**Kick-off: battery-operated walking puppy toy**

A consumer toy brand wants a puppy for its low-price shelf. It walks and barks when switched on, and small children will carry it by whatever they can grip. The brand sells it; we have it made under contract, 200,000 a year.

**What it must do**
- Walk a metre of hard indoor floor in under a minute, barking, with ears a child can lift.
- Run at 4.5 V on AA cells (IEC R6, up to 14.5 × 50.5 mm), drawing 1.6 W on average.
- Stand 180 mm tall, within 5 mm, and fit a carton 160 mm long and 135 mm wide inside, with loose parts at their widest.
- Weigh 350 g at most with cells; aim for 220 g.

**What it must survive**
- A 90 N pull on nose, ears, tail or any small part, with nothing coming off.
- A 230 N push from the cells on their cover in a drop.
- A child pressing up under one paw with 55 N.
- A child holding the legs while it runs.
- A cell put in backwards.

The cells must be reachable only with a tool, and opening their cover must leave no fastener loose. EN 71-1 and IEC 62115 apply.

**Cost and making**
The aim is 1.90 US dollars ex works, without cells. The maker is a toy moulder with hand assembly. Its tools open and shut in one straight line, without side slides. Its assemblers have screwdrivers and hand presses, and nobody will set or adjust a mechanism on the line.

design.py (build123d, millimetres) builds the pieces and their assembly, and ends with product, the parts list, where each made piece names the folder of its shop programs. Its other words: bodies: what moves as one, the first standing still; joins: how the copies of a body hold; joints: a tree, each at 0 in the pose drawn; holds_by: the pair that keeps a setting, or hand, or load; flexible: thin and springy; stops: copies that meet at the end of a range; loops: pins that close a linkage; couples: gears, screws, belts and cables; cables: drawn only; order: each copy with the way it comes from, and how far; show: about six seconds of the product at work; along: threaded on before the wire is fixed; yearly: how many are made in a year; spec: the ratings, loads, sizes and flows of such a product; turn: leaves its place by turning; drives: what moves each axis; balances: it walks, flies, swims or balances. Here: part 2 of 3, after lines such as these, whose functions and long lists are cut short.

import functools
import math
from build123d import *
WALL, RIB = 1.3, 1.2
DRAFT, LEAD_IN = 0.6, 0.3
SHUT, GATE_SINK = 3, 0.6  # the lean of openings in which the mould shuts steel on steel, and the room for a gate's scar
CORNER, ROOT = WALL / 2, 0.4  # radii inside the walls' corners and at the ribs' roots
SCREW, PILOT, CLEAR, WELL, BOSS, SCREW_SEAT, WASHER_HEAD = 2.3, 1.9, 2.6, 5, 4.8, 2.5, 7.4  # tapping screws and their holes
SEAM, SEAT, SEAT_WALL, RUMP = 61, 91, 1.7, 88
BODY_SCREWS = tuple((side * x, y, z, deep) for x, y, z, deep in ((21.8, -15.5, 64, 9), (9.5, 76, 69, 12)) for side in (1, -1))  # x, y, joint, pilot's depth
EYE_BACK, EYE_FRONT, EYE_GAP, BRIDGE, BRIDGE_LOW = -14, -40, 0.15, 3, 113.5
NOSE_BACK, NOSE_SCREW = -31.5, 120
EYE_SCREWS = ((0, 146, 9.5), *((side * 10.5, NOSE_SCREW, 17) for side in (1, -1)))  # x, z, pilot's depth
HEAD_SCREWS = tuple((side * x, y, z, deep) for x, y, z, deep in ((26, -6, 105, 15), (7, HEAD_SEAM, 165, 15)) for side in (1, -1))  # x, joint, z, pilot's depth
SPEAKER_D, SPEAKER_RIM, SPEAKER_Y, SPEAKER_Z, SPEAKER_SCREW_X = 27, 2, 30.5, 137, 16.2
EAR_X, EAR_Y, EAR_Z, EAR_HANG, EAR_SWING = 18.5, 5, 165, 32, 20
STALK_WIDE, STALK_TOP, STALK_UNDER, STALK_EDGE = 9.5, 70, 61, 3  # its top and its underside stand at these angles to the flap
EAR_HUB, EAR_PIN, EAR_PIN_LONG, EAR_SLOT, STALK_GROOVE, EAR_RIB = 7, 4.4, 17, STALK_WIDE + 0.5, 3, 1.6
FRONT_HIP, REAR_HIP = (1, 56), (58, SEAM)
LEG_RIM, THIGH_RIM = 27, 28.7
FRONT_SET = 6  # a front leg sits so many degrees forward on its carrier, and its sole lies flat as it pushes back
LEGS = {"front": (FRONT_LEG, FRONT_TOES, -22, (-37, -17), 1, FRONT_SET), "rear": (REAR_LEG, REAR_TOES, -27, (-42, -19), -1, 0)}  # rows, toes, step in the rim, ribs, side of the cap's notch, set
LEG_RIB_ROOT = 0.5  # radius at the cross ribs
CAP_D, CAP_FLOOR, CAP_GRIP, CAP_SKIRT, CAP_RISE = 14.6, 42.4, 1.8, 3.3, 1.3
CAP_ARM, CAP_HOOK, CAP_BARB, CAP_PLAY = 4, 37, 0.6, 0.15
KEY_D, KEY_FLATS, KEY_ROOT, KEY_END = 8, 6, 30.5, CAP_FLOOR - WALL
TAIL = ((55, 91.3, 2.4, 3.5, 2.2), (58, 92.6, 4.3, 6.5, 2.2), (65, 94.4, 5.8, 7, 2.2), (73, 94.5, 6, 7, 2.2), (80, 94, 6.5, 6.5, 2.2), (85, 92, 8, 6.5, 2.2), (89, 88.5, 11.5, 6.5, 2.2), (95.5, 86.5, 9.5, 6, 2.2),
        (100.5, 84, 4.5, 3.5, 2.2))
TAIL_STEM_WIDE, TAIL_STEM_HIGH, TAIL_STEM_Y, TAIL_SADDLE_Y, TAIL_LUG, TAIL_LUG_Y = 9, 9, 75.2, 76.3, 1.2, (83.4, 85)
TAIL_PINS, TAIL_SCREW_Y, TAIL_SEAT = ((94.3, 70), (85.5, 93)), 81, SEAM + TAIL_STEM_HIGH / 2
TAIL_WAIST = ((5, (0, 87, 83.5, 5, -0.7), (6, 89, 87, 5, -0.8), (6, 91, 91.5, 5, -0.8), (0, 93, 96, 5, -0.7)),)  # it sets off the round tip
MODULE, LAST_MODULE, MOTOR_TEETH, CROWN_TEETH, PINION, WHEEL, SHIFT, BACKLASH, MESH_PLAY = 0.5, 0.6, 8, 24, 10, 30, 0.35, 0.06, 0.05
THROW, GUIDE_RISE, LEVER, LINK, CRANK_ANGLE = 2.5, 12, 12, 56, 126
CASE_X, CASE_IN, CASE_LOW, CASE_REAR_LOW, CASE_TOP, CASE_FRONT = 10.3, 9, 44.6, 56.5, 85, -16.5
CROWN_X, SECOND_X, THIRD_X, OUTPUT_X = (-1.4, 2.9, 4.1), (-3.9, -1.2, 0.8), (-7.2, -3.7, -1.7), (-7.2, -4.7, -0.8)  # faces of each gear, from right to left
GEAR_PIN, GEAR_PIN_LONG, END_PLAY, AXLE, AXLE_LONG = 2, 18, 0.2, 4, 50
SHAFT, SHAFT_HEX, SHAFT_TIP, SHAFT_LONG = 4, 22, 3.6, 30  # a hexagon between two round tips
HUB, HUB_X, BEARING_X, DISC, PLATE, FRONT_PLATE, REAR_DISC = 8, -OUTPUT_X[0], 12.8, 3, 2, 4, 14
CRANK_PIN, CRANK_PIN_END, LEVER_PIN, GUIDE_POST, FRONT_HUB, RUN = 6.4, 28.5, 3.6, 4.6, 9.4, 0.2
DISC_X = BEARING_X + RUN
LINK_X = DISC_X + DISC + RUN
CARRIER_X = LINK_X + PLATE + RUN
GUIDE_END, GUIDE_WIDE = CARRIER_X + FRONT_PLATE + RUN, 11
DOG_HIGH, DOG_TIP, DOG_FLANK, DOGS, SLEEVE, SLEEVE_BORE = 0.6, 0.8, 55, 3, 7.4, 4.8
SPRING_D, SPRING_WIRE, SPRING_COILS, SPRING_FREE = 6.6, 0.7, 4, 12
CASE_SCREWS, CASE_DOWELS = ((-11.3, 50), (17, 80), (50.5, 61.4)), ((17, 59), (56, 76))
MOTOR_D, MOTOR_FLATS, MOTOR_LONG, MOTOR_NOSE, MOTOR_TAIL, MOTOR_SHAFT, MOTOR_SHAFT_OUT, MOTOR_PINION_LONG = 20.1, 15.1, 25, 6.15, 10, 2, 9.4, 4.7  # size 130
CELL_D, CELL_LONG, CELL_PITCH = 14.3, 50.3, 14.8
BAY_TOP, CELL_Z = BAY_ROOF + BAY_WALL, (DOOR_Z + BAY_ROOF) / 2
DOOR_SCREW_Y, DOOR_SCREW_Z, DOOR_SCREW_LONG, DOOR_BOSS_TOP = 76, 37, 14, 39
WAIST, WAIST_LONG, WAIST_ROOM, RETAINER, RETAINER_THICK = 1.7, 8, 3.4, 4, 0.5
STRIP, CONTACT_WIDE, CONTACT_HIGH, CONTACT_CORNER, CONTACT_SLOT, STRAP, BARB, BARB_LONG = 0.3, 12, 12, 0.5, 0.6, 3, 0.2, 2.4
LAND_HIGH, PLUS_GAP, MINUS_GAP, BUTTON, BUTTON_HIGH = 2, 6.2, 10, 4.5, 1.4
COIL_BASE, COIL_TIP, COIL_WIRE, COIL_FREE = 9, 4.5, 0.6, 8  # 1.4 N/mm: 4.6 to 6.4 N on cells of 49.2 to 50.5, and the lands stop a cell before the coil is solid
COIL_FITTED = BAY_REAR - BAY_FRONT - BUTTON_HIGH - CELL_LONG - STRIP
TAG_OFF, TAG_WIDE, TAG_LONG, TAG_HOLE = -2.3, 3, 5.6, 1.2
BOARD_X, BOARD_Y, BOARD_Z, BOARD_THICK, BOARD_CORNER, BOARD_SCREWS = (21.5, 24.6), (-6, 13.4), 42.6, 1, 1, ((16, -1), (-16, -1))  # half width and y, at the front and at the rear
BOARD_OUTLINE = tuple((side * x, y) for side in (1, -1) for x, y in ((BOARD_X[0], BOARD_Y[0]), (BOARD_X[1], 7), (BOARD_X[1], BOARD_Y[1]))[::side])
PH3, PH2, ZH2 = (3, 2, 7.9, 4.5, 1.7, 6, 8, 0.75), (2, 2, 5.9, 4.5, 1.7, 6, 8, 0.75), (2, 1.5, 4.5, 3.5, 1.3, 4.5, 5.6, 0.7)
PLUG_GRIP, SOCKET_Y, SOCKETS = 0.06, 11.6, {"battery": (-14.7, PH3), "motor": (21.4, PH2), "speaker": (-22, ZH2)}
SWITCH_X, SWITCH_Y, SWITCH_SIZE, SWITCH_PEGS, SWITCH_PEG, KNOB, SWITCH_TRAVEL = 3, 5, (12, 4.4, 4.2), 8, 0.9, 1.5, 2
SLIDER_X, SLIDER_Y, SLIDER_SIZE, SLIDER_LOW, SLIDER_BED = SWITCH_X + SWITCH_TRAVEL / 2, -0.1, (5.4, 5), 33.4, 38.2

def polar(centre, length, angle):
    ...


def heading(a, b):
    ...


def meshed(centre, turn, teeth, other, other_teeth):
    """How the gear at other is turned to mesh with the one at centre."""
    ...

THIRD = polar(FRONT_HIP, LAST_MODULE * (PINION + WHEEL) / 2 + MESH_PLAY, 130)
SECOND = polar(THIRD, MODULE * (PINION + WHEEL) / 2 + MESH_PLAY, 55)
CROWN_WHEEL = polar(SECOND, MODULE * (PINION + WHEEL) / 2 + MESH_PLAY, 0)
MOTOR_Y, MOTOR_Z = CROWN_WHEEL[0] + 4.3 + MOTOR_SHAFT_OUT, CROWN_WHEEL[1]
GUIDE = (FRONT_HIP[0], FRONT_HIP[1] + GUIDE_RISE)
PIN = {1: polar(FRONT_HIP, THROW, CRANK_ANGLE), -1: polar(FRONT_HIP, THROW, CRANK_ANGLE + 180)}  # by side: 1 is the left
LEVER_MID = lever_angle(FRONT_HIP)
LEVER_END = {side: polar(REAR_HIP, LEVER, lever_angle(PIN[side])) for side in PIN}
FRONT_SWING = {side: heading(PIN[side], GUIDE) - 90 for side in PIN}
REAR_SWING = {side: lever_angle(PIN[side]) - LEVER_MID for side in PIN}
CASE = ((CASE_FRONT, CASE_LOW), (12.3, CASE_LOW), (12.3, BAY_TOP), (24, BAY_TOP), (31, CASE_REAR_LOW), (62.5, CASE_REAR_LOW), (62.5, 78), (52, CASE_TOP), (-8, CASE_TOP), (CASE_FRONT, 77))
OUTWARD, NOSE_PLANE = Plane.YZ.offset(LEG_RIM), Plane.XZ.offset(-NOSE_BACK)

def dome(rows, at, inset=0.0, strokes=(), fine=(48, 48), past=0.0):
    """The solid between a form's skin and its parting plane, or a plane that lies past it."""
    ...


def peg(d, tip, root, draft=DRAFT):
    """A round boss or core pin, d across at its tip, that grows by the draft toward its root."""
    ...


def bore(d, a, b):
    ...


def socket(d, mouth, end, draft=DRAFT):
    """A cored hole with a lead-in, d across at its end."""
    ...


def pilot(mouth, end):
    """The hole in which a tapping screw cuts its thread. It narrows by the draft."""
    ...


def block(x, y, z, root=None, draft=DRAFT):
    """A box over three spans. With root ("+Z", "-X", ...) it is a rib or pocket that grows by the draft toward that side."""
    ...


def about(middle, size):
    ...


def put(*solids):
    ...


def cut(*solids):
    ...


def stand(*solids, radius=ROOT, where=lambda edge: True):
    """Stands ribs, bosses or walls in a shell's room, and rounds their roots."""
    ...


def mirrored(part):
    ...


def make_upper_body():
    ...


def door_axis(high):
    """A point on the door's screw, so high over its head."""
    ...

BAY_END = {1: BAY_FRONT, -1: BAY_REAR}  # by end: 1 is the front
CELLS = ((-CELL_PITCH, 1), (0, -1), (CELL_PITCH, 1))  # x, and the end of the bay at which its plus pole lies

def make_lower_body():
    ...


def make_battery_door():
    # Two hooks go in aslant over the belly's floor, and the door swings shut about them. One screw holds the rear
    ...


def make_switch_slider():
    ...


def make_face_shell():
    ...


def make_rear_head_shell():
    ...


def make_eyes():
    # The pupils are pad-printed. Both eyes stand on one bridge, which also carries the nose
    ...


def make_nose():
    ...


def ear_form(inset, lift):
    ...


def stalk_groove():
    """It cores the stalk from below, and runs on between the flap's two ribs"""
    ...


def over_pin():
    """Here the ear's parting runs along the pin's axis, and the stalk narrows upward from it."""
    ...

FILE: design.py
@functools.cache
def make_right_ear():
    """The pin lies along x at the origin, and the flap runs along y. The stalk bears a pull of 90 N across the flap, against its stop, with 45 MPa."""
    crest, heel = polar((0, 0), EAR_HUB / 2, STALK_TOP + 90), polar((0, 0), EAR_HUB / 2, STALK_UNDER - 90)
    nape, armpit = polar(crest, 9, STALK_TOP), polar(heel, 14, STALK_UNDER)
    with BuildPart() as stalk:
        with BuildSketch(Plane.YZ):
            with BuildLine():
                back = Line(crest, nape)
                neck = TangentArc(nape, (9.5, 15.4), tangent=back % 1)
                Polyline(neck @ 1, armpit, heel, crest)
            make_face()
        extrude(amount=STALK_WIDE / 2, both=True)
        fillet([e for e in stalk.edges() if any(line.distance_to((0, e.center().Y, e.center().Z)) < 0.1 for line in (Plane.YZ * back, Plane.YZ * neck)) and abs(e.center().X) > 1], STALK_EDGE)
        Cylinder(EAR_HUB / 2, STALK_WIDE, rotation=(0, 90, 0))
        add(block(about(0, STALK_WIDE - 0.3), (-10, 20), (-4, 20), "+Z"), mode=Mode.INTERSECT)
    # The stalk is rooted in a solid end of the flap, and runs out under it in two ribs
    with BuildPart() as ribs:
        with BuildSketch(Plane.YZ):
            Polygon((0, 0), (9, 0), (9, 10.5), (20, 11), (33, 16.5), (33, 22), (0, 22), align=None)
        extrude(amount=EAR_SLOT, both=True)
        add(block(about(0, STALK_GROOVE + 2 * EAR_RIB), (0, 40), (4, 22), "+Z"), mode=Mode.INTERSECT)
        put(block((-EAR_SLOT, EAR_SLOT), (0, 7), (9, 22), "+Z"), block(about(0, EAR_SLOT), (0, 10.2), (9, 22), "+Z"))
    with BuildPart() as ear:
        add(ear_form(0, 0))
        cut(ear_form(WALL + 0.1, -0.15) - ribs.part)
        add(stalk.part)
        cut(over_pin() - block(about(0, STALK_WIDE - 0.65), (-10, 20), (-1, 20), "-Z"))
        # The gate lies on this flat of the hub, so that its scar passes the head's slot
        with BuildSketch(Plane.YZ):
            ridge = (GATE_SINK - EAR_HUB / 2, 0)
            Polygon(polar(ridge, EAR_HUB, 90 - SHUT), (-EAR_HUB, 0), polar(ridge, EAR_HUB, SHUT - 90), ridge, align=None)
        extrude(amount=EAR_SLOT, both=True, mode=Mode.SUBTRACT)
        with BuildPart() as pin:
            Cylinder(EAR_PIN / 2, EAR_PIN_LONG, rotation=(0, 90, 0))
            chamfer(pin.edges().filter_by(GeomType.CIRCLE), LEAD_IN)
        cut(stalk_groove() & (ear_form(WALL + 0.2, -0.15) + block((-5, 5), (0, 20), (-6, 11))))
    return ear.part


def make_left_ear():
    return mirrored(make_right_ear())


# Legs and tail


def key(play, root):
    """The double-D end of a carrier, or its socket in a leg."""
    return peg(KEY_D + play, (KEY_END, 0, 0), (root, 0, 0)) & block((root, KEY_END), about(0, KEY_FLATS + play), (-5, 5), "-X")


def thigh_cut(step, grow=0.0):
    """The rim stands back from the body's flank above a ramp."""
    with BuildPart() as relief:
        with BuildSketch(Plane.XZ):
            Polygon((THIGH_RIM + grow - 3, step - 7), (THIGH_RIM + grow, step), (THIGH_RIM + grow, 80), (20, 80), (20, step - 7), align=None)
        extrude(amount=80, both=True)
    return relief.part


@functools.cache
def leg(which):
    """A left leg about its hip, open toward the body."""
    rows, toes, step, ribs, notch_side, forward = LEGS[which]
    sole, foot = rows[0][0], rows[0][1] + 4
    with BuildPart() as room:
        add(dome(rows, OUTWARD, WALL, toes, (48, 90), past=0.6))
        # The ring behind which the cap snaps, and the key's boss
        stand(peg(CAP_D + 2 * RIB, (CAP_HOOK, 0, 0), (55, 0, 0), 1.5) - peg(CAP_D, (KEY_END, 0, 0), (CAP_HOOK - 1, 0, 0)), radius=CORNER)
        stand(peg(KEY_D + 2.6, (KEY_ROOT + 0.5, 0, 0), (KEY_END + 1, 0, 0), 1))
        for z in ribs:
            _, middle, half, height, _ = min(rows, key=lambda row: abs(row[0] - z))
            with BuildPart(mode=Mode.PRIVATE) as hollow:
                with BuildSketch(Plane.XY.offset(z)):
                    with Locations((LEG_RIM, middle)):
                        Ellipse(height - 6, half - 3)
                extrude(amount=2, both=True)
            stand(block((THIGH_RIM + 0.6 if z > step - 5 else LEG_RIM + 0.8, 55), (-30, 30), about(z, 1), "+X") - hollow.part, radius=LEG_RIB_ROOT)
        # A spine down the leg ends in a gusset on the sole
        with BuildPart(mode=Mode.PRIVATE) as spine:
            with BuildSketch(Plane.XZ):
                Polygon((29, sole - 1), (55, sole - 1), (55, -7), (42.5, -7), (42, ribs[1]), (42, sole + 9), (29, sole + 1), align=None)
            extrude(amount=20, both=True)
        stand(spine.part & block((28, 56), about(foot, 1), (sole - 2, ribs[1]), "+X"))
    with BuildPart() as shell:
        add(dome(rows, OUTWARD, 0, toes, (84, 130)))
        cut(room.part, thigh_cut(step), key(0.15, KEY_ROOT).rotate(Axis.X, forward), bore(CLEAR, (KEY_END, 0, 0), (50, 0, 0)), bore(CAP_D, (CAP_FLOOR, 0, 0), (CAP_FLOOR + CAP_GRIP, 0, 0)))
        cut(peg(CAP_D, (CAP_FLOOR + CAP_GRIP, 0, 0), (50, 0, 0), 3))
        windows = bore(CAP_D, (KEY_END, 0, 0), (CAP_FLOOR, 0, 0)) & block((KEY_END, CAP_FLOOR), about(0, CAP_ARM + 0.6), about(0, CAP_D + 1))
        cut(*windows.cut(bore(CAP_D - 3.2, (KEY_END, 0, 0), (CAP_FLOOR, 0, 0))).solids())
        cut(Solid.make_cone(0.5, 2.2, 3, Plane((CAP_FLOOR + 2.2, notch_side * CAP_D / 2, -1), z_dir=(1, 0, 0))))
    return shell.part


def make_left_front_leg():
    return leg("front")


def make_right_front_leg():
    return mirrored(leg("front"))


def make_left_rear_leg():
    return leg("rear")


def make_right_rear_leg():
    return mirrored(leg("rear"))


def make_hip_cap():
    """Two arms snap into the leg. A child could swallow the cap, so their barbs are square behind and bear a pull of 90 N."""
    r, hook = CAP_D / 2 - 0.1, CAP_HOOK - CAP_FLOOR
    with BuildPart() as cap:
        with BuildSketch(Plane.XZ):
            barb = ((r - 0.2, hook - 1.8), (r + CAP_BARB, hook - 0.5), (r + CAP_BARB, hook - CAP_PLAY), (r + 0.07, hook - CAP_PLAY))
            Polygon((r - 1.1, LEAD_IN), (r - 1.1, 0), (r - 0.9, hook), (r - 0.7, hook - 1.8), *barb, (r, LEAD_IN), align=None)
        revolve(axis=Axis.Z)
        add(block(about(0, 2 * CAP_D), about(0, CAP_ARM), (hook - 2, 1), "+Z"), mode=Mode.INTERSECT)
        with BuildSketch(Plane.XZ):
            with BuildLine():
                Polyline((r - 1.1, CAP_SKIRT - 0.9), (r - 1.1, 0), (r - LEAD_IN, 0), (r, LEAD_IN), (r, CAP_SKIRT - 0.5), (r - 0.45, CAP_SKIRT + 0.1))
                TangentArc((0, CAP_SKIRT + CAP_RISE), (r - 0.45, CAP_SKIRT + 0.1), tangent=(1, 0))
                Line((0, CAP_SKIRT + CAP_RISE), (0, CAP_SKIRT + CAP_RISE - RIB))
                TangentArc((0, CAP_SKIRT + CAP_RISE - RIB), (r - 1.1, CAP_SKIRT - 0.9), tangent=(1, 0))
            make_face()
        revolve(axis=Axis.Z)
    return cap.part


def tail_form(inset, past=0.0):
    return dome(TAIL, Plane.YZ, inset, TAIL_WAIST, (40, 64), past)


def tail_screw_hole():
    return bore(CLEAR, (0, TAIL_SCREW_Y, SEAM - TAIL_STEM_HIGH), (0, TAIL_SCREW_Y, SEAM + TAIL_STEM_HIGH))


def tail_half(pins):
    """The half on the left of the tail's middle plane: with two pins, or with their sockets."""
    with BuildPart() as half:
        add(tail_form(0))
        # This stem is screwed under the upper body, and the lower body closes behind its lug. It stands in a thicker wall, which two ribs tie to the far one
        put(*(block((0, TAIL_STEM_WIDE / 2), y, (TAIL_SEAT - TAIL_STEM_HIGH - lug, TAIL_SEAT), "-X") for y, lug in (((TAIL_STEM_Y, RUMP + 3.5), 0), (TAIL_LUG_Y, TAIL_LUG))))
        cut(tail_screw_hole())
        ribs = [block((-1, 9), (80, 105), about(z, 1.4), "+X") for z in about(SEAM + 0.6, 5.6)]
        root = block((-1, 9), (80, RUMP + 3), (50, SEAM + 9), "+X")
        cut(*tail_form(RIB, 0.15).cut(root, *ribs, *(peg(4, (0, y, z), (9, y, z)) for y, z in TAIL_PINS)).solids())
        if pins:
            put(*(bore(1.9, (-2.5, y, z), (0, y, z)) for y, z in TAIL_PINS))
        else:
            cut(*(socket(2, (0, y, z), (4.6, y, z), 0) for y, z in TAIL_PINS))
    return half.part


def make_left_tail_half():
    return tail_half(True)


def make_right_tail_half():
    return mirrored(tail_half(False))


# Drive. Gears, cranks and links are drawn along z, which lies along the puppy's x


def gear(module, teeth, shift, addendum=1.0):
    """An involute outline with 20 degrees of pressure angle, a tooth on +x."""
    pitch, alpha, involute = module * teeth / 2, math.radians(20), lambda a: math.tan(a) - a
    base, root, tip = pitch * math.cos(alpha), pitch + module * (shift - 1.25), pitch + module * (shift + addendum)
    thick = module * (math.pi / 2 + 2 * shift * math.tan(alpha)) - BACKLASH
    half = lambda r: math.degrees(thick / (2 * pitch) + involute(alpha) - involute(math.acos(min(base / r, 1))))
    start, edges = max(base, root), []
    for k in range(teeth):
        at = lambda r, side, k=k: polar((0, 0), r, 360 * k / teeth + side * half(r))
        for side in (-1, 1):
            edges.append(Edge.make_three_point_arc(at(start, side), at((start + tip) / 2, side), at(tip, side)))
            edges += [Edge.make_line(at(root, side), at(start, side))] if start > root else []
        edges += [Edge.make_line(at(tip, -1), at(tip, 1)), Edge.make_line(at(root, 1), at(root, -1, k + 1))]
    return Face(Wire(edges))


def toothed(module, teeth, low, high):
    """Pinions are shifted out and their wheels in, so that the centre distance holds."""
    outline = gear(module, teeth, SHIFT, 0.85) if teeth <= PINION else gear(module, teeth, -SHIFT, 1.15)
    return Solid.extrude(Pos(0, 0, low) * outline, (0, 0, high - low))


def compound_gear(faces, pinion_module):
    with BuildPart() as part:
        put(toothed(pinion_module, PINION, *faces[:2]), toothed(MODULE, WHEEL, *faces[1:]))
        cut(socket(GEAR_PIN + 0.1, (0, 0, faces[0]), (0, 0, faces[2]), 0))
    return part.part


def make_second_gear():
    return compound_gear(SECOND_X, MODULE)


def make_third_gear():
    return compound_gear(THIRD_X, LAST_MODULE)


def make_crown_wheel():
    low, face, back = CROWN_X
    pitch = MODULE * CROWN_TEETH / 2
    # The face teeth have a rack's straight flanks
    with BuildPart() as tooth:
        with BuildSketch(Plane.YZ.offset(pitch - 0.2)):
            Polygon((-0.13, face - 1.15), (0.13, face - 1.15), (0.56, face), (-0.56, face), align=None)
        extrude(amount=1.15)
    with BuildPart() as wheel:
        put(bore(2 * pitch + 2, (0, 0, face), (0, 0, back)), toothed(MODULE, PINION, low, face))
        with PolarLocations(0, CROWN_TEETH):
            add(tooth.part)
        cut(socket(GEAR_PIN + 0.1, (0, 0, low), (0, 0, back), 0))
    return wheel.part


def make_motor_pinion():
    with BuildPart() as pinion:
        add(toothed(MODULE, MOTOR_TEETH, 0, MOTOR_PINION_LONG))
        Hole((MOTOR_SHAFT - 0.05) / 2)
    return pinion.part


def dogs(grow):
    """The clutch's slanted teeth, where they lie in a crank's hub: over the flats of the shaft."""
    with BuildPart() as dog:
        with BuildSketch(Plane.YZ.offset(1.5)):
            tip = DOG_TIP / 2 + grow
            foot = tip + DOG_HIGH * math.tan(math.radians(DOG_FLANK))
            Polygon((-foot, HUB_X), (foot, HUB_X), (tip, HUB_X + DOG_HIGH + grow), (-tip, HUB_X + DOG_HIGH + grow), align=None)
        extrude(amount=HUB / 2)
    return [Rot(0, 0, 90 + 360 * k / DOGS) * dog.part for k in range(DOGS)]


def make_output_wheel():
    """It turns and slides free on the shaft's corners. The spring holds its teeth in the right crank's hub, and under overload it rides out of them."""
    low, face, sleeve = OUTPUT_X
    with BuildPart() as wheel:
        put(toothed(LAST_MODULE, WHEEL, low, face), peg(SLEEVE, (0, 0, sleeve), (0, 0, face)))
        put(*(dog.mirror(Plane.XY) & bore(HUB - 0.2, (0, 0, -CASE_IN), (0, 0, 0)) for dog in dogs(0)))
        Hole(SLEEVE_BORE / 2)
    return wheel.part


def make_clutch_spring():
    """A coil spring, drawn as the room it takes between the output wheel and the left crank."""
    with BuildPart() as spring:
        with BuildSketch():
            Circle(SPRING_D / 2)
            Circle(SPRING_D / 2 - SPRING_WIRE, mode=Mode.SUBTRACT)
        extrude(amount=HUB_X - OUTPUT_X[2])
    return spring.part


def make_crank_shaft():
    """The hexagon clocks and drives the cranks; it and the knurled tips are pressed into them."""
    with BuildPart() as shaft:
        Cylinder(SHAFT_TIP / 2, SHAFT_LONG)
        chamfer(shaft.edges().filter_by(GeomType.CIRCLE), LEAD_IN)
        with BuildSketch():
            RegularPolygon(SHAFT / 2, 6, major_radius=False)
        extrude(amount=SHAFT_HEX / 2, both=True)
    return shaft.part


def pin(d, long):
    with BuildPart() as part:
        Cylinder(d / 2, long, align=(Align.CENTER, Align.CENTER, Align.MIN))
        chamfer(part.edges().filter_by(GeomType.CIRCLE), LEAD_IN)
    return part.part


def make_rear_axle():
    return pin(AXLE, AXLE_LONG)


def make_gear_pin():
    return pin(GEAR_PIN, GEAR_PIN_LONG)


def make_crank():
    """Its hub is the shaft's journal in the gearbox wall, and the hub's end is the fixed half of the clutch.
    The shaft is tight in it from end to end: a child's 55 N on a paw presses on the socket with 35 MPa."""
    with BuildPart() as crank:
        with BuildSketch(Plane.XY.offset(DISC_X)):
            Circle(THROW + CRANK_PIN / 2 + 0.7)
        extrude(amount=DISC)
        put(peg(HUB - 0.12, (0, 0, HUB_X), (0, 0, DISC_X)), peg(CRANK_PIN - 0.1, (THROW, 0, CRANK_PIN_END), (THROW, 0, DISC_X + DISC), 0.5))
        chamfer(crank.faces().sort_by(Axis.Z)[-1].edges() + crank.faces().sort_by(Axis.Z)[0].edges(), LEAD_IN)
        cut(peg(2.6, (THROW, 0, DISC_X + DISC + 0.8), (THROW, 0, CRANK_PIN_END)))
        with BuildSketch(Plane.XY.offset(HUB_X)):
            RegularPolygon((SHAFT - 0.04) / 2, 6, major_radius=False)
        extrude(amount=SHAFT_HEX / 2 + 0.1 - HUB_X, mode=Mode.SUBTRACT)
        chamfer(crank.faces().sort_by(Axis.Z)[0].inner_wires()[0].edges(), LEAD_IN)
        cut(bore(SHAFT_TIP - 0.08, (0, 0, HUB_X), (0, 0, SHAFT_LONG / 2)), *dogs(0.02))
    return crank.part


def make_side_link():
    """The gearbox wall keeps its long rear eye on the lever's pin, and a rib keeps it from buckling."""
    with BuildPart() as link:
        with BuildSketch(Plane.XY.offset(LINK_X)) as plan:
            Circle(CRANK_PIN / 2 + 1.9)
            with Locations((LINK / 2, 0)):
                Rectangle(LINK, 4.6)
            with Locations((LINK, 0)):
                Circle(LEVER_PIN / 2 + 1.8)
            fillet(plan.vertices().filter_by(lambda v: abs(v.Y) > 1), 3)
        extrude(amount=PLATE)
        put(peg(LEVER_PIN + 2.8, (LINK, 0, CASE_X + 0.3), (LINK, 0, LINK_X)), block((10, LINK - 2.5), about(0, 1.6), (LINK_X - 1.8, LINK_X), "+Z"))
        cut(socket(CRANK_PIN + 0.15 + RUN, (0, 0, LINK_X), (0, 0, 20), 0), socket(LEVER_PIN + RUN, (LINK, 0, LINK_X + PLATE), (LINK, 0, CASE_X)))
    return link.part


def make_front_carrier():
    """It rides on the crank pin, and its slot slides on the gearbox's guide post: the foot lifts as it swings forward."""
    top = GUIDE_RISE + THROW + 0.3
    with BuildPart() as carrier:
        with BuildSketch(Plane.YZ.offset(CARRIER_X + FRONT_PLATE / 2)):
            SlotCenterPoint((0, top / 2), (0, top), GUIDE_WIDE)
            SlotCenterPoint((0, GUIDE_RISE), (0, top), GUIDE_POST + 0.3, mode=Mode.SUBTRACT)
        extrude(amount=FRONT_PLATE / 2, both=True, taper=DRAFT)
        put(peg(FRONT_HUB, (KEY_ROOT, 0, 0), (CARRIER_X + FRONT_PLATE, 0, 0)), key(0, KEY_ROOT))
        chamfer(carrier.faces().sort_by(Axis.X)[-1].edges(), LEAD_IN)
        cut(socket(CRANK_PIN - 0.1 + RUN, (CARRIER_X, 0, 0), (CRANK_PIN_END + 0.5, 0, 0), 0.5), pilot((KEY_END, 0, 0), (CRANK_PIN_END, 0, 0)))
    return carrier.part


def make_left_rear_carrier():
    """It turns on the rear axle, and the side link swings it by the pin on its lever."""
    end = polar((0, 0), LEVER, LEVER_MID)
    with BuildPart() as carrier:
        with BuildSketch(Plane.YZ.offset(CARRIER_X)):
            Circle(REAR_DISC / 2)
            SlotCenterPoint((end[0] / 2, end[1] / 2), end, LEVER_PIN + 2.8)
        extrude(amount=PLATE)
        put(peg(KEY_D + 0.25, (KEY_ROOT, 0, 0), (CARRIER_X + PLATE, 0, 0)), key(0, KEY_ROOT))
        chamfer(carrier.faces().sort_by(Axis.X)[-1].edges(), LEAD_IN)
        put(peg(KEY_D, (CASE_X + 0.3, 0, 0), (CARRIER_X, 0, 0)), peg(LEVER_PIN, (CASE_X + 0.5, *end), (CARRIER_X, *end)))
        cut(bore(AXLE + RUN, (21, 0, 0), (AXLE_LONG / 2 + 0.5, 0, 0)), socket(AXLE + RUN, (CASE_X + 0.3, 0, 0), (21, 0, 0)), pilot((KEY_END, 0, 0), (AXLE_LONG / 2, 0, 0)))
    return carrier.part


def make_right_rear_carrier():
    return mirrored(make_left_rear_carrier())


def wire_notch():
    return block((-1, 4.5), (43, 47.5), (CASE_REAR_LOW - 1, CASE_REAR_LOW + 2), "-X", SHUT)

def gearbox_half(side):
    """Drawn on the left of the middle plane, with the bosses of that side."""
    at = lambda x, place: (x, *place)
    with BuildPart() as half:
        with BuildSketch(Plane.YZ) as outside:
            Polygon(*CASE, align=None)
            fillet(outside.vertices().filter_by(lambda v: (v.X, v.Y) != CASE[2]), 2.5)
            fillet(outside.vertices().filter_by(lambda v: math.dist((v.X, v.Y), CASE[2]) < 0.1), CORNER)
        extrude(amount=CASE_X, taper=DRAFT)
        fillet(half.faces().sort_by(Axis.X)[-1].edges(), CORNER + WALL)
        with BuildSketch(Plane.YZ):
            offset(outside.sketch_local, -WALL)
        extrude(amount=CASE_IN, taper=DRAFT, mode=Mode.SUBTRACT)
        fillet(half.edges().filter_by_position(Axis.X, CASE_IN - 0.01, CASE_IN + 0.01), CORNER)
        # The crown wheel is thrust away from the motor pinion, so most of its end play lies on the other side
        for place, faces, thrust in ((CROWN_WHEEL, CROWN_X, 0.15), (SECOND, SECOND_X, 0), (THIRD, THIRD_X, 0)):
            end = (faces[2] if side > 0 else -faces[0]) + END_PLAY - side * thrust
            add(peg(GEAR_PIN + 2.3, at(end, place), at(CASE_IN, place)))
            cut(socket(GEAR_PIN + 0.1, at(end, place), at(GEAR_PIN_LONG / 2 + 0.1, place)))
        if side > 0:  # the third gear's boss stands clear of the second wheel
            cut(bore(MODULE * WHEEL + 1.4, at(THIRD_X[2], SECOND), at(SECOND_X[2] + END_PLAY, SECOND)))
        # The crank's bearing stands out of the wall on both sides, and the rear axle's boss fills the corner
        put(peg(HUB + 3, at(HUB_X + 0.6, FRONT_HIP), at(CASE_IN, FRONT_HIP)), peg(HUB + 3.6, at(BEARING_X, FRONT_HIP), at(CASE_X, FRONT_HIP)), peg(AXLE + 4.2, at(6, REAR_HIP), at(CASE_IN, REAR_HIP)))
        cut(socket(HUB + 0.15, at(BEARING_X, FRONT_HIP), at(0, FRONT_HIP), 0), bore(AXLE - 0.04, at(0, REAR_HIP), at(12, REAR_HIP)))
        # The motor lies between two walls, on its end bosses, and ribs hold its flats
        for y, seat in ((MOTOR_Y - 0.75, MOTOR_NOSE), (MOTOR_Y + MOTOR_LONG + 0.75, MOTOR_TAIL)):
            add(block((0, CASE_IN + 0.2), about(y, 1.1), (MOTOR_Z - 9, CASE_TOP - 1), "+X") - bore(seat + 0.15, (0, y - 1, MOTOR_Z), (0, y + 1, MOTOR_Z)))
            fillet(half.edges(Select.NEW).filter_by_position(Axis.X, 1, CASE_X), ROOT)
        put(*(block((MOTOR_FLATS / 2 + 0.1, CASE_IN), about(MOTOR_Y + y, 1), about(MOTOR_Z, 13)) for y in (5, 18)))
        cut(wire_notch())
        put(peg(GUIDE_POST + 2.8, at(CARRIER_X - RUN, GUIDE), at(CASE_X, GUIDE)), peg(GUIDE_POST, at(GUIDE_END, GUIDE), at(CARRIER_X - RUN, GUIDE), 0.5))
        cut(pilot(at(GUIDE_END, GUIDE), at(CASE_X + 1.5, GUIDE)))
        for place in CASE_SCREWS:
            add(peg(BOSS, at(0, place), at(CASE_IN, place)))
            cut(peg(CLEAR - 0.1, at(CASE_X, place), at(0, place)) if side > 0 else pilot(at(0, place), at(CASE_IN, place)))
        for place in CASE_DOWELS:
            add(peg(4.4 if side > 0 else 3.2, at(0, place), at(CASE_IN, place)))
            add(socket(1.98, at(0, place), at(CASE_IN, place)) if side > 0 else bore(2, at(-2.5, place), at(0, place)), mode=Mode.SUBTRACT if side > 0 else Mode.ADD)
    return half.part


def make_left_gearbox_half():
    return gearbox_half(1)


def make_right_gearbox_half():
    return mirrored(gearbox_half(-1))


# Electrics


def contact(buttons, coils, tag):
    """A plate that slides up into its grooves along x and bites into them with two barbs. It has a button for each plus pole and a conical coil for each minus pole.
    The coils are drawn as the room they take"""
    half = (CONTACT_WIDE + CELL_PITCH * (len(buttons + coils) - 1)) / 2
    with BuildPart() as plate:
        with BuildSketch():
            RectangleRounded(CONTACT_HIGH, 2 * half, CONTACT_CORNER)
            Polygon((-BARB_LONG / 2, -half), (0, -half - BARB), (BARB_LONG / 2, -half), (BARB_LONG / 2, half), (0, half + BARB), (-BARB_LONG / 2, half), align=None)
            if tag:
                with Locations((CONTACT_HIGH / 2 + TAG_LONG - TAG_WIDE / 2, TAG_OFF)):
                    SlotCenterPoint((-TAG_LONG / 2, 0), (0, 0), TAG_WIDE)
                    Circle(TAG_HOLE / 2, mode=Mode.SUBTRACT)
            else:  # a bridge is two plates on a strap
                with GridLocations(CONTACT_HIGH + STRAP, 0, 2, 1):
                    Rectangle(CONTACT_HIGH, CELL_PITCH - CONTACT_WIDE, mode=Mode.SUBTRACT)
        extrude(amount=STRIP)
        base, tip, top = COIL_BASE / 2, COIL_TIP / 2, STRIP + COIL_FITTED
        put(*(Pos(0, y) * turned((0, STRIP), (BUTTON / 2, STRIP), (BUTTON / 2 - 0.8, BUTTON_HIGH), (0, BUTTON_HIGH)) for y in buttons),
            *(Pos(0, y) * turned((base - COIL_WIRE, STRIP), (base, STRIP), (tip, top), (tip - COIL_WIRE, top)) for y in coils))
    return plate.part


def make_end_contact():
    return contact([0], [], True)


def make_spring_contact():
    return contact([], [0], True)


def make_bridge_contact():
    return contact([-CELL_PITCH / 2], [CELL_PITCH / 2], False)


def make_board():
    """Its copper and its small parts lie on +z, which looks down in the puppy; the three sockets stand on the other side."""
    with BuildPart() as board:
        with BuildSketch() as plan:
            Polygon(*BOARD_OUTLINE, align=None)
            fillet(plan.vertices(), BOARD_CORNER)
            with Locations(*BOARD_SCREWS):
                Circle(CLEAR / 2, mode=Mode.SUBTRACT)
            for x, (ways, pitch, *_, hole) in SOCKETS.values():
                with Locations((-x, SOCKET_Y)), GridLocations(pitch, 0, ways, 1):
                    Circle(hole / 2, mode=Mode.SUBTRACT)
            with Locations((-SWITCH_X, SWITCH_Y)), GridLocations(SWITCH_PEGS, 0, 2, 1):
                Circle(SWITCH_PEG / 2, mode=Mode.SUBTRACT)
        extrude(amount=BOARD_THICK)
    return board.part


def plug_nose(kind, grip=0.0):
    """The part of a plug that lies in its socket, with the key that lets it in one way round."""
    ways, pitch, long, wide, rear, high, _, _ = kind
    return block(about(0, long - 1 + grip), (rear - wide + 0.5, rear - 0.5), (1.4, high)) + block(about(0, (ways - 1) * pitch), (rear - wide, 0), (high / 2, high))


def pins_of(kind):
    """Where a socket's pins stand along it, from pin 1 on."""
    ways, pitch, *_ = kind
    return [(k - (ways - 1) / 2) * pitch for k in range(ways)]


def header(kind):
    _, _, long, wide, rear, high, _, hole = kind
    with BuildPart() as housing:
        put(block(about(0, long), (rear - wide, rear), (0, high)), *(bore(hole - 0.1, (x, 0, 0), (x, 0, -BOARD_THICK - 1.5)) for x in pins_of(kind)))
        cut(plug_nose(kind))
    return housing.part


def lead_plug(kind):
    _, _, long, wide, rear, high, mated, _ = kind
    with BuildPart() as housing:
        put(plug_nose(kind, PLUG_GRIP), block(about(0, long - 0.1), (rear - wide + 0.5, rear), (high, mated)))
    return housing.part


def make_battery_socket():
    return header(PH3)


def make_battery_plug():
    return lead_plug(PH3)


def make_motor_socket():
    return header(PH2)


def make_motor_plug():
    return lead_plug(PH2)


def make_speaker_socket():
    return header(ZH2)


def make_speaker_plug():
    return lead_plug(ZH2)


def make_switch():
    with BuildPart() as body:
        Box(*SWITCH_SIZE)
        cut(block(about(0, KNOB + SWITCH_TRAVEL), (-SWITCH_SIZE[1], 0), about(0, KNOB + 0.04)))
    return body.part


def make_switch_knob():
    with BuildPart() as knob:
        Box(KNOB, SWITCH_SIZE[1] / 2 + 2, KNOB, align=(Align.CENTER, Align.MAX, Align.CENTER))
    return knob.part


def make_motor():
    """Its shaft points along +z from the front face; the two tags stand on the end cap."""
    with BuildPart() as can:
        with BuildSketch():
            Circle(MOTOR_D / 2)
            Rectangle(MOTOR_FLATS, MOTOR_D, mode=Mode.INTERSECT)
        extrude(amount=-MOTOR_LONG)
        put(bore(MOTOR_NOSE, (0, 0, 0), (0, 0, 1.7)), bore(MOTOR_TAIL, (0, 0, -MOTOR_LONG), (0, 0, -MOTOR_LONG - 2.3)))
        put(*(block(about(side * 2.4, 1.6), (-9, -12), about(2.4 - MOTOR_LONG, 0.3)) for side in (1, -1)))
        cut(bore(MOTOR_SHAFT + 0.04, (0, 0, -MOTOR_LONG - 1), (0, 0, 2)), bore(6.1, (0, 0, -MOTOR_LONG + 1.95), (0, 0, -1.95)))
    return can.part


def make_motor_rotor():
    with BuildPart() as rotor:
        put(bore(MOTOR_SHAFT, (0, 0, -MOTOR_LONG - 0.8), (0, 0, MOTOR_SHAFT_OUT)), bore(6, (0, 0, -MOTOR_LONG + 2), (0, 0, -2)))
        chamfer(rotor.faces().sort_by(Axis.Z)[-1].edges(), LEAD_IN)
    return rotor.part


def turned(*outline):
    with BuildPart() as part:
        with BuildSketch(Plane.XZ):
            Polygon(*outline, align=None)
        revolve(axis=Axis.Z)
    return part.part


def make_speaker():
    r = SPEAKER_D / 2
    return turned((0, 1), (r - 2, 0.6), (r - 2, 0), (r, 0), (r, SPEAKER_RIM), (9, SPEAKER_RIM), (7, 3), (6, 3), (6, 5), (0, 5))


def make_cell():
    r = CELL_D / 2
    return turned((0, 0), (r - 0.4, 0), (r, 0.5), (r, 48.6), (r - 0.4, 49.1), (2.55, 49.1), (2.55, CELL_LONG), (0, CELL_LONG))


def make_retaining_washer():
    inner = WAIST / 2 + 0.05
    return turned((inner, 0), (RETAINER / 2, 0), (RETAINER / 2, RETAINER_THICK), (inner, RETAINER_THICK))


def screw(long, flange=0.0, waist=0.0):
    """A cross-recessed pan head tapping screw, one with a washer head, or a captive one with a waist."""
    r, head = SCREW / 2, 0.95 * SCREW
    neck = ((r, -waist), (WAIST / 2, -waist), (WAIST / 2, 0)) if waist else ((r, 0),)
    with BuildPart() as part:
        add(turned((0, -long), (0.2, -long), (r, 0.8 * SCREW - long), *neck, (head, 0), (head, 1.1), (1.45, 1.9), (0, 1.9)))
        if flange:
            Cylinder(flange / 2, 0.6, align=(Align.CENTER, Align.CENTER, Align.MIN))
        with BuildSketch(Plane.XY.offset(1.9)):
            Rectangle(2.3, 0.5)
            Rectangle(0.5, 2.3)
        extrude(amount=-1.1, mode=Mode.SUBTRACT)
    return part.part


def placed(point, z_dir, x_dir=None):
    return Location(Plane(origin=point, x_dir=x_dir, z_dir=z_dir))


def across(place, turn, side=1):
    """Puts a piece drawn along z on a cross axis, pointing to that side."""
    return placed((0, *place), (side, 0, 0), (0, *polar((0, 0), 1, turn)))


def hung(place, swing):
    return Pos(0, *place) * Rot(swing, 0, 0)


def ear_place(side):
    out, up = polar((0, 0), 1, EAR_HANG)
    return placed((side * EAR_X, EAR_Y, EAR_Z), (side * out, 0, up), (0, -side, 0))


def contact_place(end, x, up=1):
    return placed((x, BAY_END[end], CELL_Z), (0, end, 0), (0, 0, up))


def socket_place(name):
    return Pos(SOCKETS[name][0], SOCKET_Y, BOARD_Z + BOARD_THICK)


if __name__ == "__main__":
    SIDES = (1, -1)
    third_turn = meshed(FRONT_HIP, CRANK_ANGLE, WHEEL, THIRD, PINION)
    second_turn = meshed(THIRD, third_turn, WHEEL, SECOND, PINION)
    crown_turn = meshed(SECOND, second_turn, WHEEL, CROWN_WHEEL, PINION)
    motor_turn = (180 - crown_turn * CROWN_TEETH) / MOTOR_TEETH
    motor_at = placed((0, MOTOR_Y, MOTOR_Z), (0, -1, 0), (1, 0, 0))
    front = {side: hung(PIN[side], FRONT_SWING[side]) for side in SIDES}
    rear = {side: hung(REAR_HIP, REAR_SWING[side]) for side in SIDES}
    hips = [hip[side] * Rot(-forward, 0, 0) * placed((side * CAP_FLOOR, 0, 0), (side, 0, 0), (0, 0, 1)) for hip, forward in ((front, FRONT_SET), (rear, 0)) for side in SIDES]
    switch_z = BOARD_Z - SWITCH_SIZE[2] / 2
    screw6, screw10, screw18, guide_screw, speaker_screw = screw(6), screw(10), screw(18), screw(8, WASHER_HEAD), screw(5, WASHER_HEAD)
    crank, link, carrier, cap, cell, gear_pin = make_crank(), make_side_link(), make_front_carrier(), make_hip_cap(), make_cell(), make_gear_pin()
    bridge_contact = make_bridge_contact()
    assembly = Compound(children=[
        Pos() * make_lower_body(),  # Lower body-1
        Pos() * make_upper_body(),  # Upper body-1
        Pos() * make_battery_door(),  # Battery door-1
        Pos() * make_face_shell(),  # Face shell-1
        Pos() * make_rear_head_shell(),  # Rear head shell-1
        Pos() * make_eyes(),  # Eyes-1
        Pos() * make_nose(),  # Nose-1
        ear_place(1) * make_left_ear(),  # Left ear-1
        ear_place(-1) * make_right_ear(),  # Right ear-1
        Pos() * make_left_tail_half(),  # Left tail half-1
        Pos() * make_right_tail_half(),  # Right tail half-1
        front[1] * Rot(-FRONT_SET, 0, 0) * make_left_front_leg(),  # Left front leg-1
        front[-1] * Rot(-FRONT_SET, 0, 0) * make_right_front_leg(),  # Right front leg-1
        rear[1] * make_left_rear_leg(),  # Left rear leg-1
        rear[-1] * make_right_rear_leg(),  # Right rear leg-1
        *[hip * cap for hip in hips],  # Hip cap
        Pos() * make_left_gearbox_half(),  # Left gearbox half-1
        Pos() * make_right_gearbox_half(),  # Right gearbox half-1
        motor_at * make_motor(),  # Motor-1
        motor_at * make_motor_rotor(),  # Motor rotor-1
        Pos(0, MOTOR_Y - MOTOR_SHAFT_OUT, MOTOR_Z) * Rot(0, motor_turn, 0) * Rot(-90, 0, 0) * make_motor_pinion(),  # Motor pinion-1
        across(CROWN_WHEEL, crown_turn) * make_crown_wheel(),  # Crown wheel-1
        across(SECOND, second_turn) * make_second_gear(),  # Second gear-1
        across(THIRD, third_turn) * make_third_gear(),  # Third gear-1
        across(FRONT_HIP, CRANK_ANGLE) * make_output_wheel(),  # Output wheel-1
        across(FRONT_HIP, CRANK_ANGLE) * Pos(0, 0, OUTPUT_X[2]) * make_clutch_spring(),  # Clutch spring-1
        across(FRONT_HIP, CRANK_ANGLE) * make_crank_shaft(),  # Crank shaft-1
        *[across(place, 0) * Pos(0, 0, -GEAR_PIN_LONG / 2) * gear_pin for place in (CROWN_WHEEL, SECOND, THIRD)],  # Gear pin
        across(REAR_HIP, 0) * Pos(0, 0, -AXLE_LONG / 2) * make_rear_axle(),  # Rear axle-1
        *[across(FRONT_HIP, heading(FRONT_HIP, PIN[side]), side) * crank for side in SIDES],  # Crank
        *[across(PIN[side], heading(PIN[side], LEVER_END[side]), side) * link for side in SIDES],  # Side link
        *[front[side] * Rot(0, 0, 90 - 90 * side) * carrier for side in SIDES],  # Front carrier
        rear[1] * make_left_rear_carrier(),  # Left rear carrier-1
        rear[-1] * make_right_rear_carrier(),  # Right rear carrier-1
        contact_place(1, CELL_PITCH) * make_end_contact(),  # End contact-1
        contact_place(-1, -CELL_PITCH) * make_spring_contact(),  # Spring contact-1
        *[contact_place(end, -end * CELL_PITCH / 2, end) * bridge_contact for end in BAY_END],  # Bridge contact
        *[placed((x, BAY_END[plus] + plus * (BUTTON_HIGH + CELL_LONG), CELL_Z), (0, -plus, 0)) * cell for x, plus in CELLS],  # Cell
        placed((0, 0, BOARD_Z + BOARD_THICK), (0, 0, -1), (-1, 0, 0)) * make_board(),  # Board-1
        socket_place("battery") * make_battery_socket(),  # Battery socket-1
        socket_place("battery") * make_battery_plug(),  # Battery plug-1
        socket_place("motor") * make_motor_socket(),  # Motor socket-1
        socket_place("motor") * make_motor_plug(),  # Motor plug-1
        socket_place("speaker") * make_speaker_socket(),  # Speaker socket-1
        socket_place("speaker") * make_speaker_plug(),  # Speaker plug-1
        Pos(SWITCH_X, SWITCH_Y, switch_z) * make_switch(),  # Switch-1
        Pos(SLIDER_X, SWITCH_Y, switch_z) * make_switch_knob(),  # Switch knob-1
        Pos(SLIDER_X, SLIDER_Y, 0) * make_switch_slider(),  # Switch slider-1
        placed((0, SPEAKER_Y, SPEAKER_Z), (0, -1, 0)) * make_speaker(),  # Speaker-1
        *[placed((x, y, z - SCREW_SEAT), (0, 0, -1)) * screw10 for x, y, z, _ in BODY_SCREWS],  # Body screw
        *[placed((x, y + SCREW_SEAT, z), (0, 1, 0)) * screw10 for x, y, z, _ in HEAD_SCREWS],  # Head screw
        *[placed((x, EYE_BACK, z), (0, 1, 0)) * screw10 for x, z, *_ in (*EYE_SCREWS, (0, NOSE_SCREW))],  # Face screw
        *[hip * screw10 for hip in hips],  # Leg screw
        placed(door_axis(0), (0, 0, -1)) * screw(DOOR_SCREW_LONG, waist=WAIST_LONG),  # Door screw-1
        Pos(0, DOOR_SCREW_Y, DOOR_BOSS_TOP - RETAINER_THICK) * make_retaining_washer(),  # Retaining washer-1
        placed((0, TAIL_SCREW_Y, TAIL_SEAT - TAIL_STEM_HIGH), (0, 0, -1)) * screw18,  # Tail screw-1
        *[placed((CASE_X, *place), (1, 0, 0)) * screw18 for place in CASE_SCREWS],  # Gearbox screw
        *[Pos(x, y, BOARD_Z + BOARD_THICK) * screw6 for x, y in BOARD_SCREWS],  # Board screw
        *[placed((side * GUIDE_END, *GUIDE), (side, 0, 0)) * guide_screw for side in SIDES],  # Guide screw
        *[placed((side * SPEAKER_SCREW_X, SPEAKER_Y - SPEAKER_RIM, SPEAKER_Z), (0, -1, 0)) * speaker_screw for side in SIDES],  # Speaker screw
    ])


def made(name, material, finish, **more):
    return {name: {"folder": name.lower().replace(" ", "_"), "material": material, "finish": finish, **more}}


def family(names, material, finish):
    return {key: piece for name in names.split(", ") for key, piece in made(name, material, finish).items()}


def special_screw(kind, long, waist=0):
    thread = {"male": True, "d": SCREW, "pitch": -1, "from": [0, 0, -waist], "to": [0, 0, -long]}
    return {"bought": f"{kind} tapping screw {SCREW}x{long}", "material": "steel", "finish": "zinc steel", "threads": [thread]}


def copies(name, count, first=1):
    return [f"{name}-{k}" for k in range(first, count + 1)]


def fit(what, way, travel):
    return {"put": [what] if isinstance(what, str) else what, "from": way, "travel": travel}


def hinge(name, on, moves, at, axis=(1, 0, 0), **more):
    return {"name": name, "type": "hinge", "on": on, "moves": moves, "at": list(at), "axis": list(axis), **more}


def lead(colour, *way):
    """A 28 AWG lead through points, each with its direction."""
    return {"d": 0.9, "finish": f"{colour} plastic", "through": [["frame", list(point), list(direction)] for point, direction in way]}


def from_plug(name, side):
    """Where a lead leaves its plug: the two leads take the last two ways, and 1 is the left one."""
    x, kind = SOCKETS[name]
    return (x + pins_of(kind)[-1 if side > 0 else -2], SOCKET_Y, BOARD_Z + BOARD_THICK + kind[-2]), Z


Y, Z, LEFT, RIGHT, AFT, FORE, BELOW = (0, 1, 0), (0, 0, 1), [1, 0, 0], [-1, 0, 0], [0, 1, 0], [0, -1, 0], [0, 0, -1]
TURQUOISE, IVORY, NATURAL = "#4fc8d4 plastic", "#e4e2da plastic", "#f2f0e6 plastic"
MOTOR, SWITCH = "DC motor 130, knurled shaft, 4.5 V 1.4 W, 8000 rpm, 1.2 A stalled", "slide switch SPDT 12 x 4.4, side knob, with detent, 6 V 1.5 A"
COIL = f"conical coil spring of {COIL_WIRE} wire, {COIL_FREE} free and {COIL_FITTED:.1f} fitted"
NAMED = ((1, "left", "Left", 1), (-1, "right", "Right", 2))
STAGE = -WHEEL / PINION
CONTACT_COPIES, SOCKET_COPIES = ["End contact-1", "Spring contact-1", *copies("Bridge contact", 2)], ["Battery socket-1", "Motor socket-1", "Speaker socket-1"]
TAG_Z, LEAD_Z, MOTOR_TAG = CELL_Z + CONTACT_HIGH / 2 + TAG_LONG - TAG_WIDE / 2, BAY_TOP + 0.7, (MOTOR_Y + MOTOR_LONG - 2.4, MOTOR_Z - 12)

product = {
    "name": "Battery-operated walking puppy toy",
    "yearly": 200000,
    "balances": True,
    "pieces": {
        **family("Lower body, Upper body, Battery door, Face shell, Rear head shell", "ABS", TURQUOISE),
        **family("Eyes, Left ear, Right ear, Left tail half, Right tail half, Left front leg, Right front leg, Left rear leg, Right rear leg, Hip cap", "ABS", IVORY),
        **made("Nose", "ABS", "black plastic"),
        **made("Switch slider", "ABS", "#c0281e plastic"),
        **family("Left gearbox half, Right gearbox half", "ABS", "#e8dfc0 plastic"),
        **family("Motor pinion, Crown wheel, Second gear, Third gear, Output wheel, Crank, Side link, Front carrier, Left rear carrier, Right rear carrier", "acetal (POM)", NATURAL),
        **made("Clutch spring", "spring steel", "steel"),
        **family("Crank shaft, Gear pin, Rear axle", "cold-heading steel C10C", "steel"),
        **made("Board", "FR4", "green"),
        "Motor": {"bought": MOTOR, "material": "steel", "finish": "zinc steel", "grams": 12},
        "Motor rotor": {"bought": MOTOR, "material": "steel", "finish": "steel", "grams": 5},
        "Switch": {"bought": SWITCH, "material": "steel", "finish": "nickel", "grams": 0.4},
        "Switch knob": {"bought": SWITCH, "material": "PA6", "finish": "black plastic", "grams": 0.02},
        **{name: {"bought": f"battery holder contact, nickel-plated, {kind}", "material": "spring steel", "finish": "nickel", "flexible": True, "grams": grams} for name, kind, grams in (
            ("End contact", "12 x 12 with button and solder tag", 0.4), ("Spring contact", f"12 x 12 with solder tag and {COIL}", 0.6), ("Bridge contact", f"27 x 12 with button and {COIL}", 1))},
        **{name: {"bought": f"JST {kind}", "material": "PA6", "finish": NATURAL} for name, kind in (
            ("Battery socket", "B3B-PH-K keyed socket, 2 A"), ("Battery plug", "PHR-3 keyed plug, 2 A"), ("Motor socket", "B2B-PH-K keyed socket, 2 A"), ("Motor plug", "PHR-2 keyed plug, 2 A"),
            ("Speaker socket", "B2B-ZR keyed socket, 1 A"), ("Speaker plug", "ZHR-2 keyed plug, 1 A"))},
        "Speaker": {"bought": "speaker 27 mm, 8 ohm 0.25 W", "material": "ABS", "finish": "black plastic", "grams": 4},
        "Cell": {"bought": "CELL AA"},
        **{name: {"bought": "TAPPING 2.3x10"} for name in ("Body screw", "Head screw", "Face screw", "Leg screw")},
        **{name: {"bought": "TAPPING 2.3x18"} for name in ("Gearbox screw", "Tail screw")},
        "Board screw": {"bought": "TAPPING 2.3x6"},
        "Guide screw": special_screw("washer-head", 8),
        "Speaker screw": special_screw("washer-head", 5),
        "Door screw": special_screw("captive", DOOR_SCREW_LONG, WAIST_LONG),
        "Retaining washer": {"bought": "retaining washer 1.8 x 4 x 0.5", "material": "PA6", "finish": NATURAL, "flexible": True},
    },
    "bodies": {
        "frame": ["Lower body-1"],
        "crank": ["Crank shaft-1", "Crank-1", "Crank-2", "Output wheel-1", "Clutch spring-1"],
        "third gear": ["Third gear-1"], "second gear": ["Second gear-1"], "crown wheel": ["Crown wheel-1"], "rotor": ["Motor rotor-1", "Motor pinion-1"],
        **{f"{side} front leg": [f"Front carrier-{k}", f"{Side} front leg-1", f"Leg screw-{k}", f"Hip cap-{k}"] for _, side, Side, k in NAMED},
        **{f"{side} rear leg": [f"{Side} rear carrier-1", f"{Side} rear leg-1", f"Leg screw-{k + 2}", f"Hip cap-{k + 2}"] for _, side, Side, k in NAMED},
        **{f"{side} link": [f"Side link-{k}"] for _, side, _, k in NAMED},
        **{f"{side} ear": [f"{Side} ear-1"] for _, side, Side, _ in NAMED},
        "slider": ["Switch slider-1", "Switch knob-1"],
    },
    # Motor shaft, crank shaft and rear axle are knurled where they are pressed in; the knurls are drawn plain
    "joins": [
        ["Motor pinion-1", "Motor rotor-1", "press"], ["Left tail half-1", "Right tail half-1", "glue"], ["Switch-1", "Board-1", "solder"],
        *([f"Crank-{k}", "Crank shaft-1", "press"] for k in (1, 2)),
        *(["Rear axle-1", f"{Side} gearbox half-1", "press"] for _, _, Side, _ in NAMED),
        *([f"Hip cap-{k + 1}", f"{name} leg-1", "snap"] for k, name in enumerate(("Left front", "Right front", "Left rear", "Right rear"))),
        *([name, "Lower body-1", "press"] for name in CONTACT_COPIES), ["Retaining washer-1", "Battery door-1", "press"],
        *([name, "Board-1", "solder"] for name in SOCKET_COPIES), *([name.replace("socket", "plug"), name, "press"] for name in SOCKET_COPIES),
    ],
    "joints": [
        hinge("crank", "frame", "crank", (0, *FRONT_HIP)),
        hinge("third gear", "frame", "third gear", (THIRD_X[1], *THIRD)),
        hinge("second gear", "frame", "second gear", (SECOND_X[1], *SECOND)),
        hinge("crown wheel", "frame", "crown wheel", (CROWN_X[1], *CROWN_WHEEL)),
        hinge("motor", "frame", "rotor", (0, MOTOR_Y, MOTOR_Z), Y),
        *(hinge(f"{side} front hip", "crank", f"{side} front leg", (s * 20, *PIN[s])) for s, side, _, _ in NAMED),
        *(hinge(f"{side} link", "crank", f"{side} link", (s * (LINK_X + PLATE / 2), *PIN[s])) for s, side, _, _ in NAMED),
        *(hinge(f"{side} rear hip", "frame", f"{side} rear leg", (s * 18, *REAR_HIP)) for s, side, _, _ in NAMED),
        # The ears have no drive and nothing sets them: they hang on their lower stops, lift by hand and fall back
        *(hinge(f"{side} ear", "frame", f"{side} ear", (s * EAR_X, EAR_Y, EAR_Z), (0, -s, 0), range=[0, EAR_SWING], holds_by="hand") for s, side, _, _ in NAMED),
        {"name": "switch", "type": "slide", "on": "frame", "moves": "slider", "at": [SLIDER_X, SLIDER_Y, SLIDER_BED], "axis": RIGHT, "range": [0, SWITCH_TRAVEL], "holds_by": ["Switch knob-1", "Switch-1"]},
    ],
    "stops": [
        *({"joint": f"{side} ear", "at": at, "between": [f"{Side} ear-1", "Rear head shell-1"]} for _, side, Side, _ in NAMED for at in (0, EAR_SWING)),
        *({"joint": "switch", "at": at, "between": ["Switch knob-1", "Switch-1"]} for at in (0, SWITCH_TRAVEL)),
    ],
    "loops": [
        *({"between": [f"{side} front leg", "frame"], "type": "slot", "at": [s * (CARRIER_X + FRONT_PLATE / 2), *GUIDE], "axis": LEFT, "along": [0, *polar((0, 0), 1, heading(PIN[s], GUIDE))]} for s, side, _, _ in NAMED),
        *({"between": [f"{side} link", f"{side} rear leg"], "at": [s * LINK_X, *LEVER_END[s]], "axis": LEFT} for s, side, _, _ in NAMED),
    ],
    "couples": [
        {"follows": "third gear", "drive": "crank", "ratio": STAGE, "between": ["Third gear-1", "Output wheel-1"]},
        {"follows": "second gear", "drive": "third gear", "ratio": STAGE, "between": ["Second gear-1", "Third gear-1"]},
        {"follows": "crown wheel", "drive": "second gear", "ratio": STAGE, "between": ["Crown wheel-1", "Second gear-1"]},
        {"follows": "motor", "drive": "crown wheel", "ratio": -CROWN_TEETH / MOTOR_TEETH, "between": ["Motor pinion-1", "Crown wheel-1"]},
    ],
    # 0.5 mN m at 8000 rpm through 81:1 at 60% gives 24 mN m at 99 rpm; walking with the heaviest cells takes 19.
    # The clutch spring presses with 11.9 N, and with 13.7 N when the wheel has ridden out. The wheel slides against the friction of its tooth load only, at a radius of 9.
    # Gears, journals and clutch are greased: the clutch then holds 39 mN m and lets go at 45. Run dry (friction 0.2) it lets go at 65; the motor stalls at 95 on fresh cells.
    "drives": [{"joint": "crank", "by": ["Motor-1", "Motor rotor-1"], "rated": 0.024, "peak": 0.045, "speed": 590}],
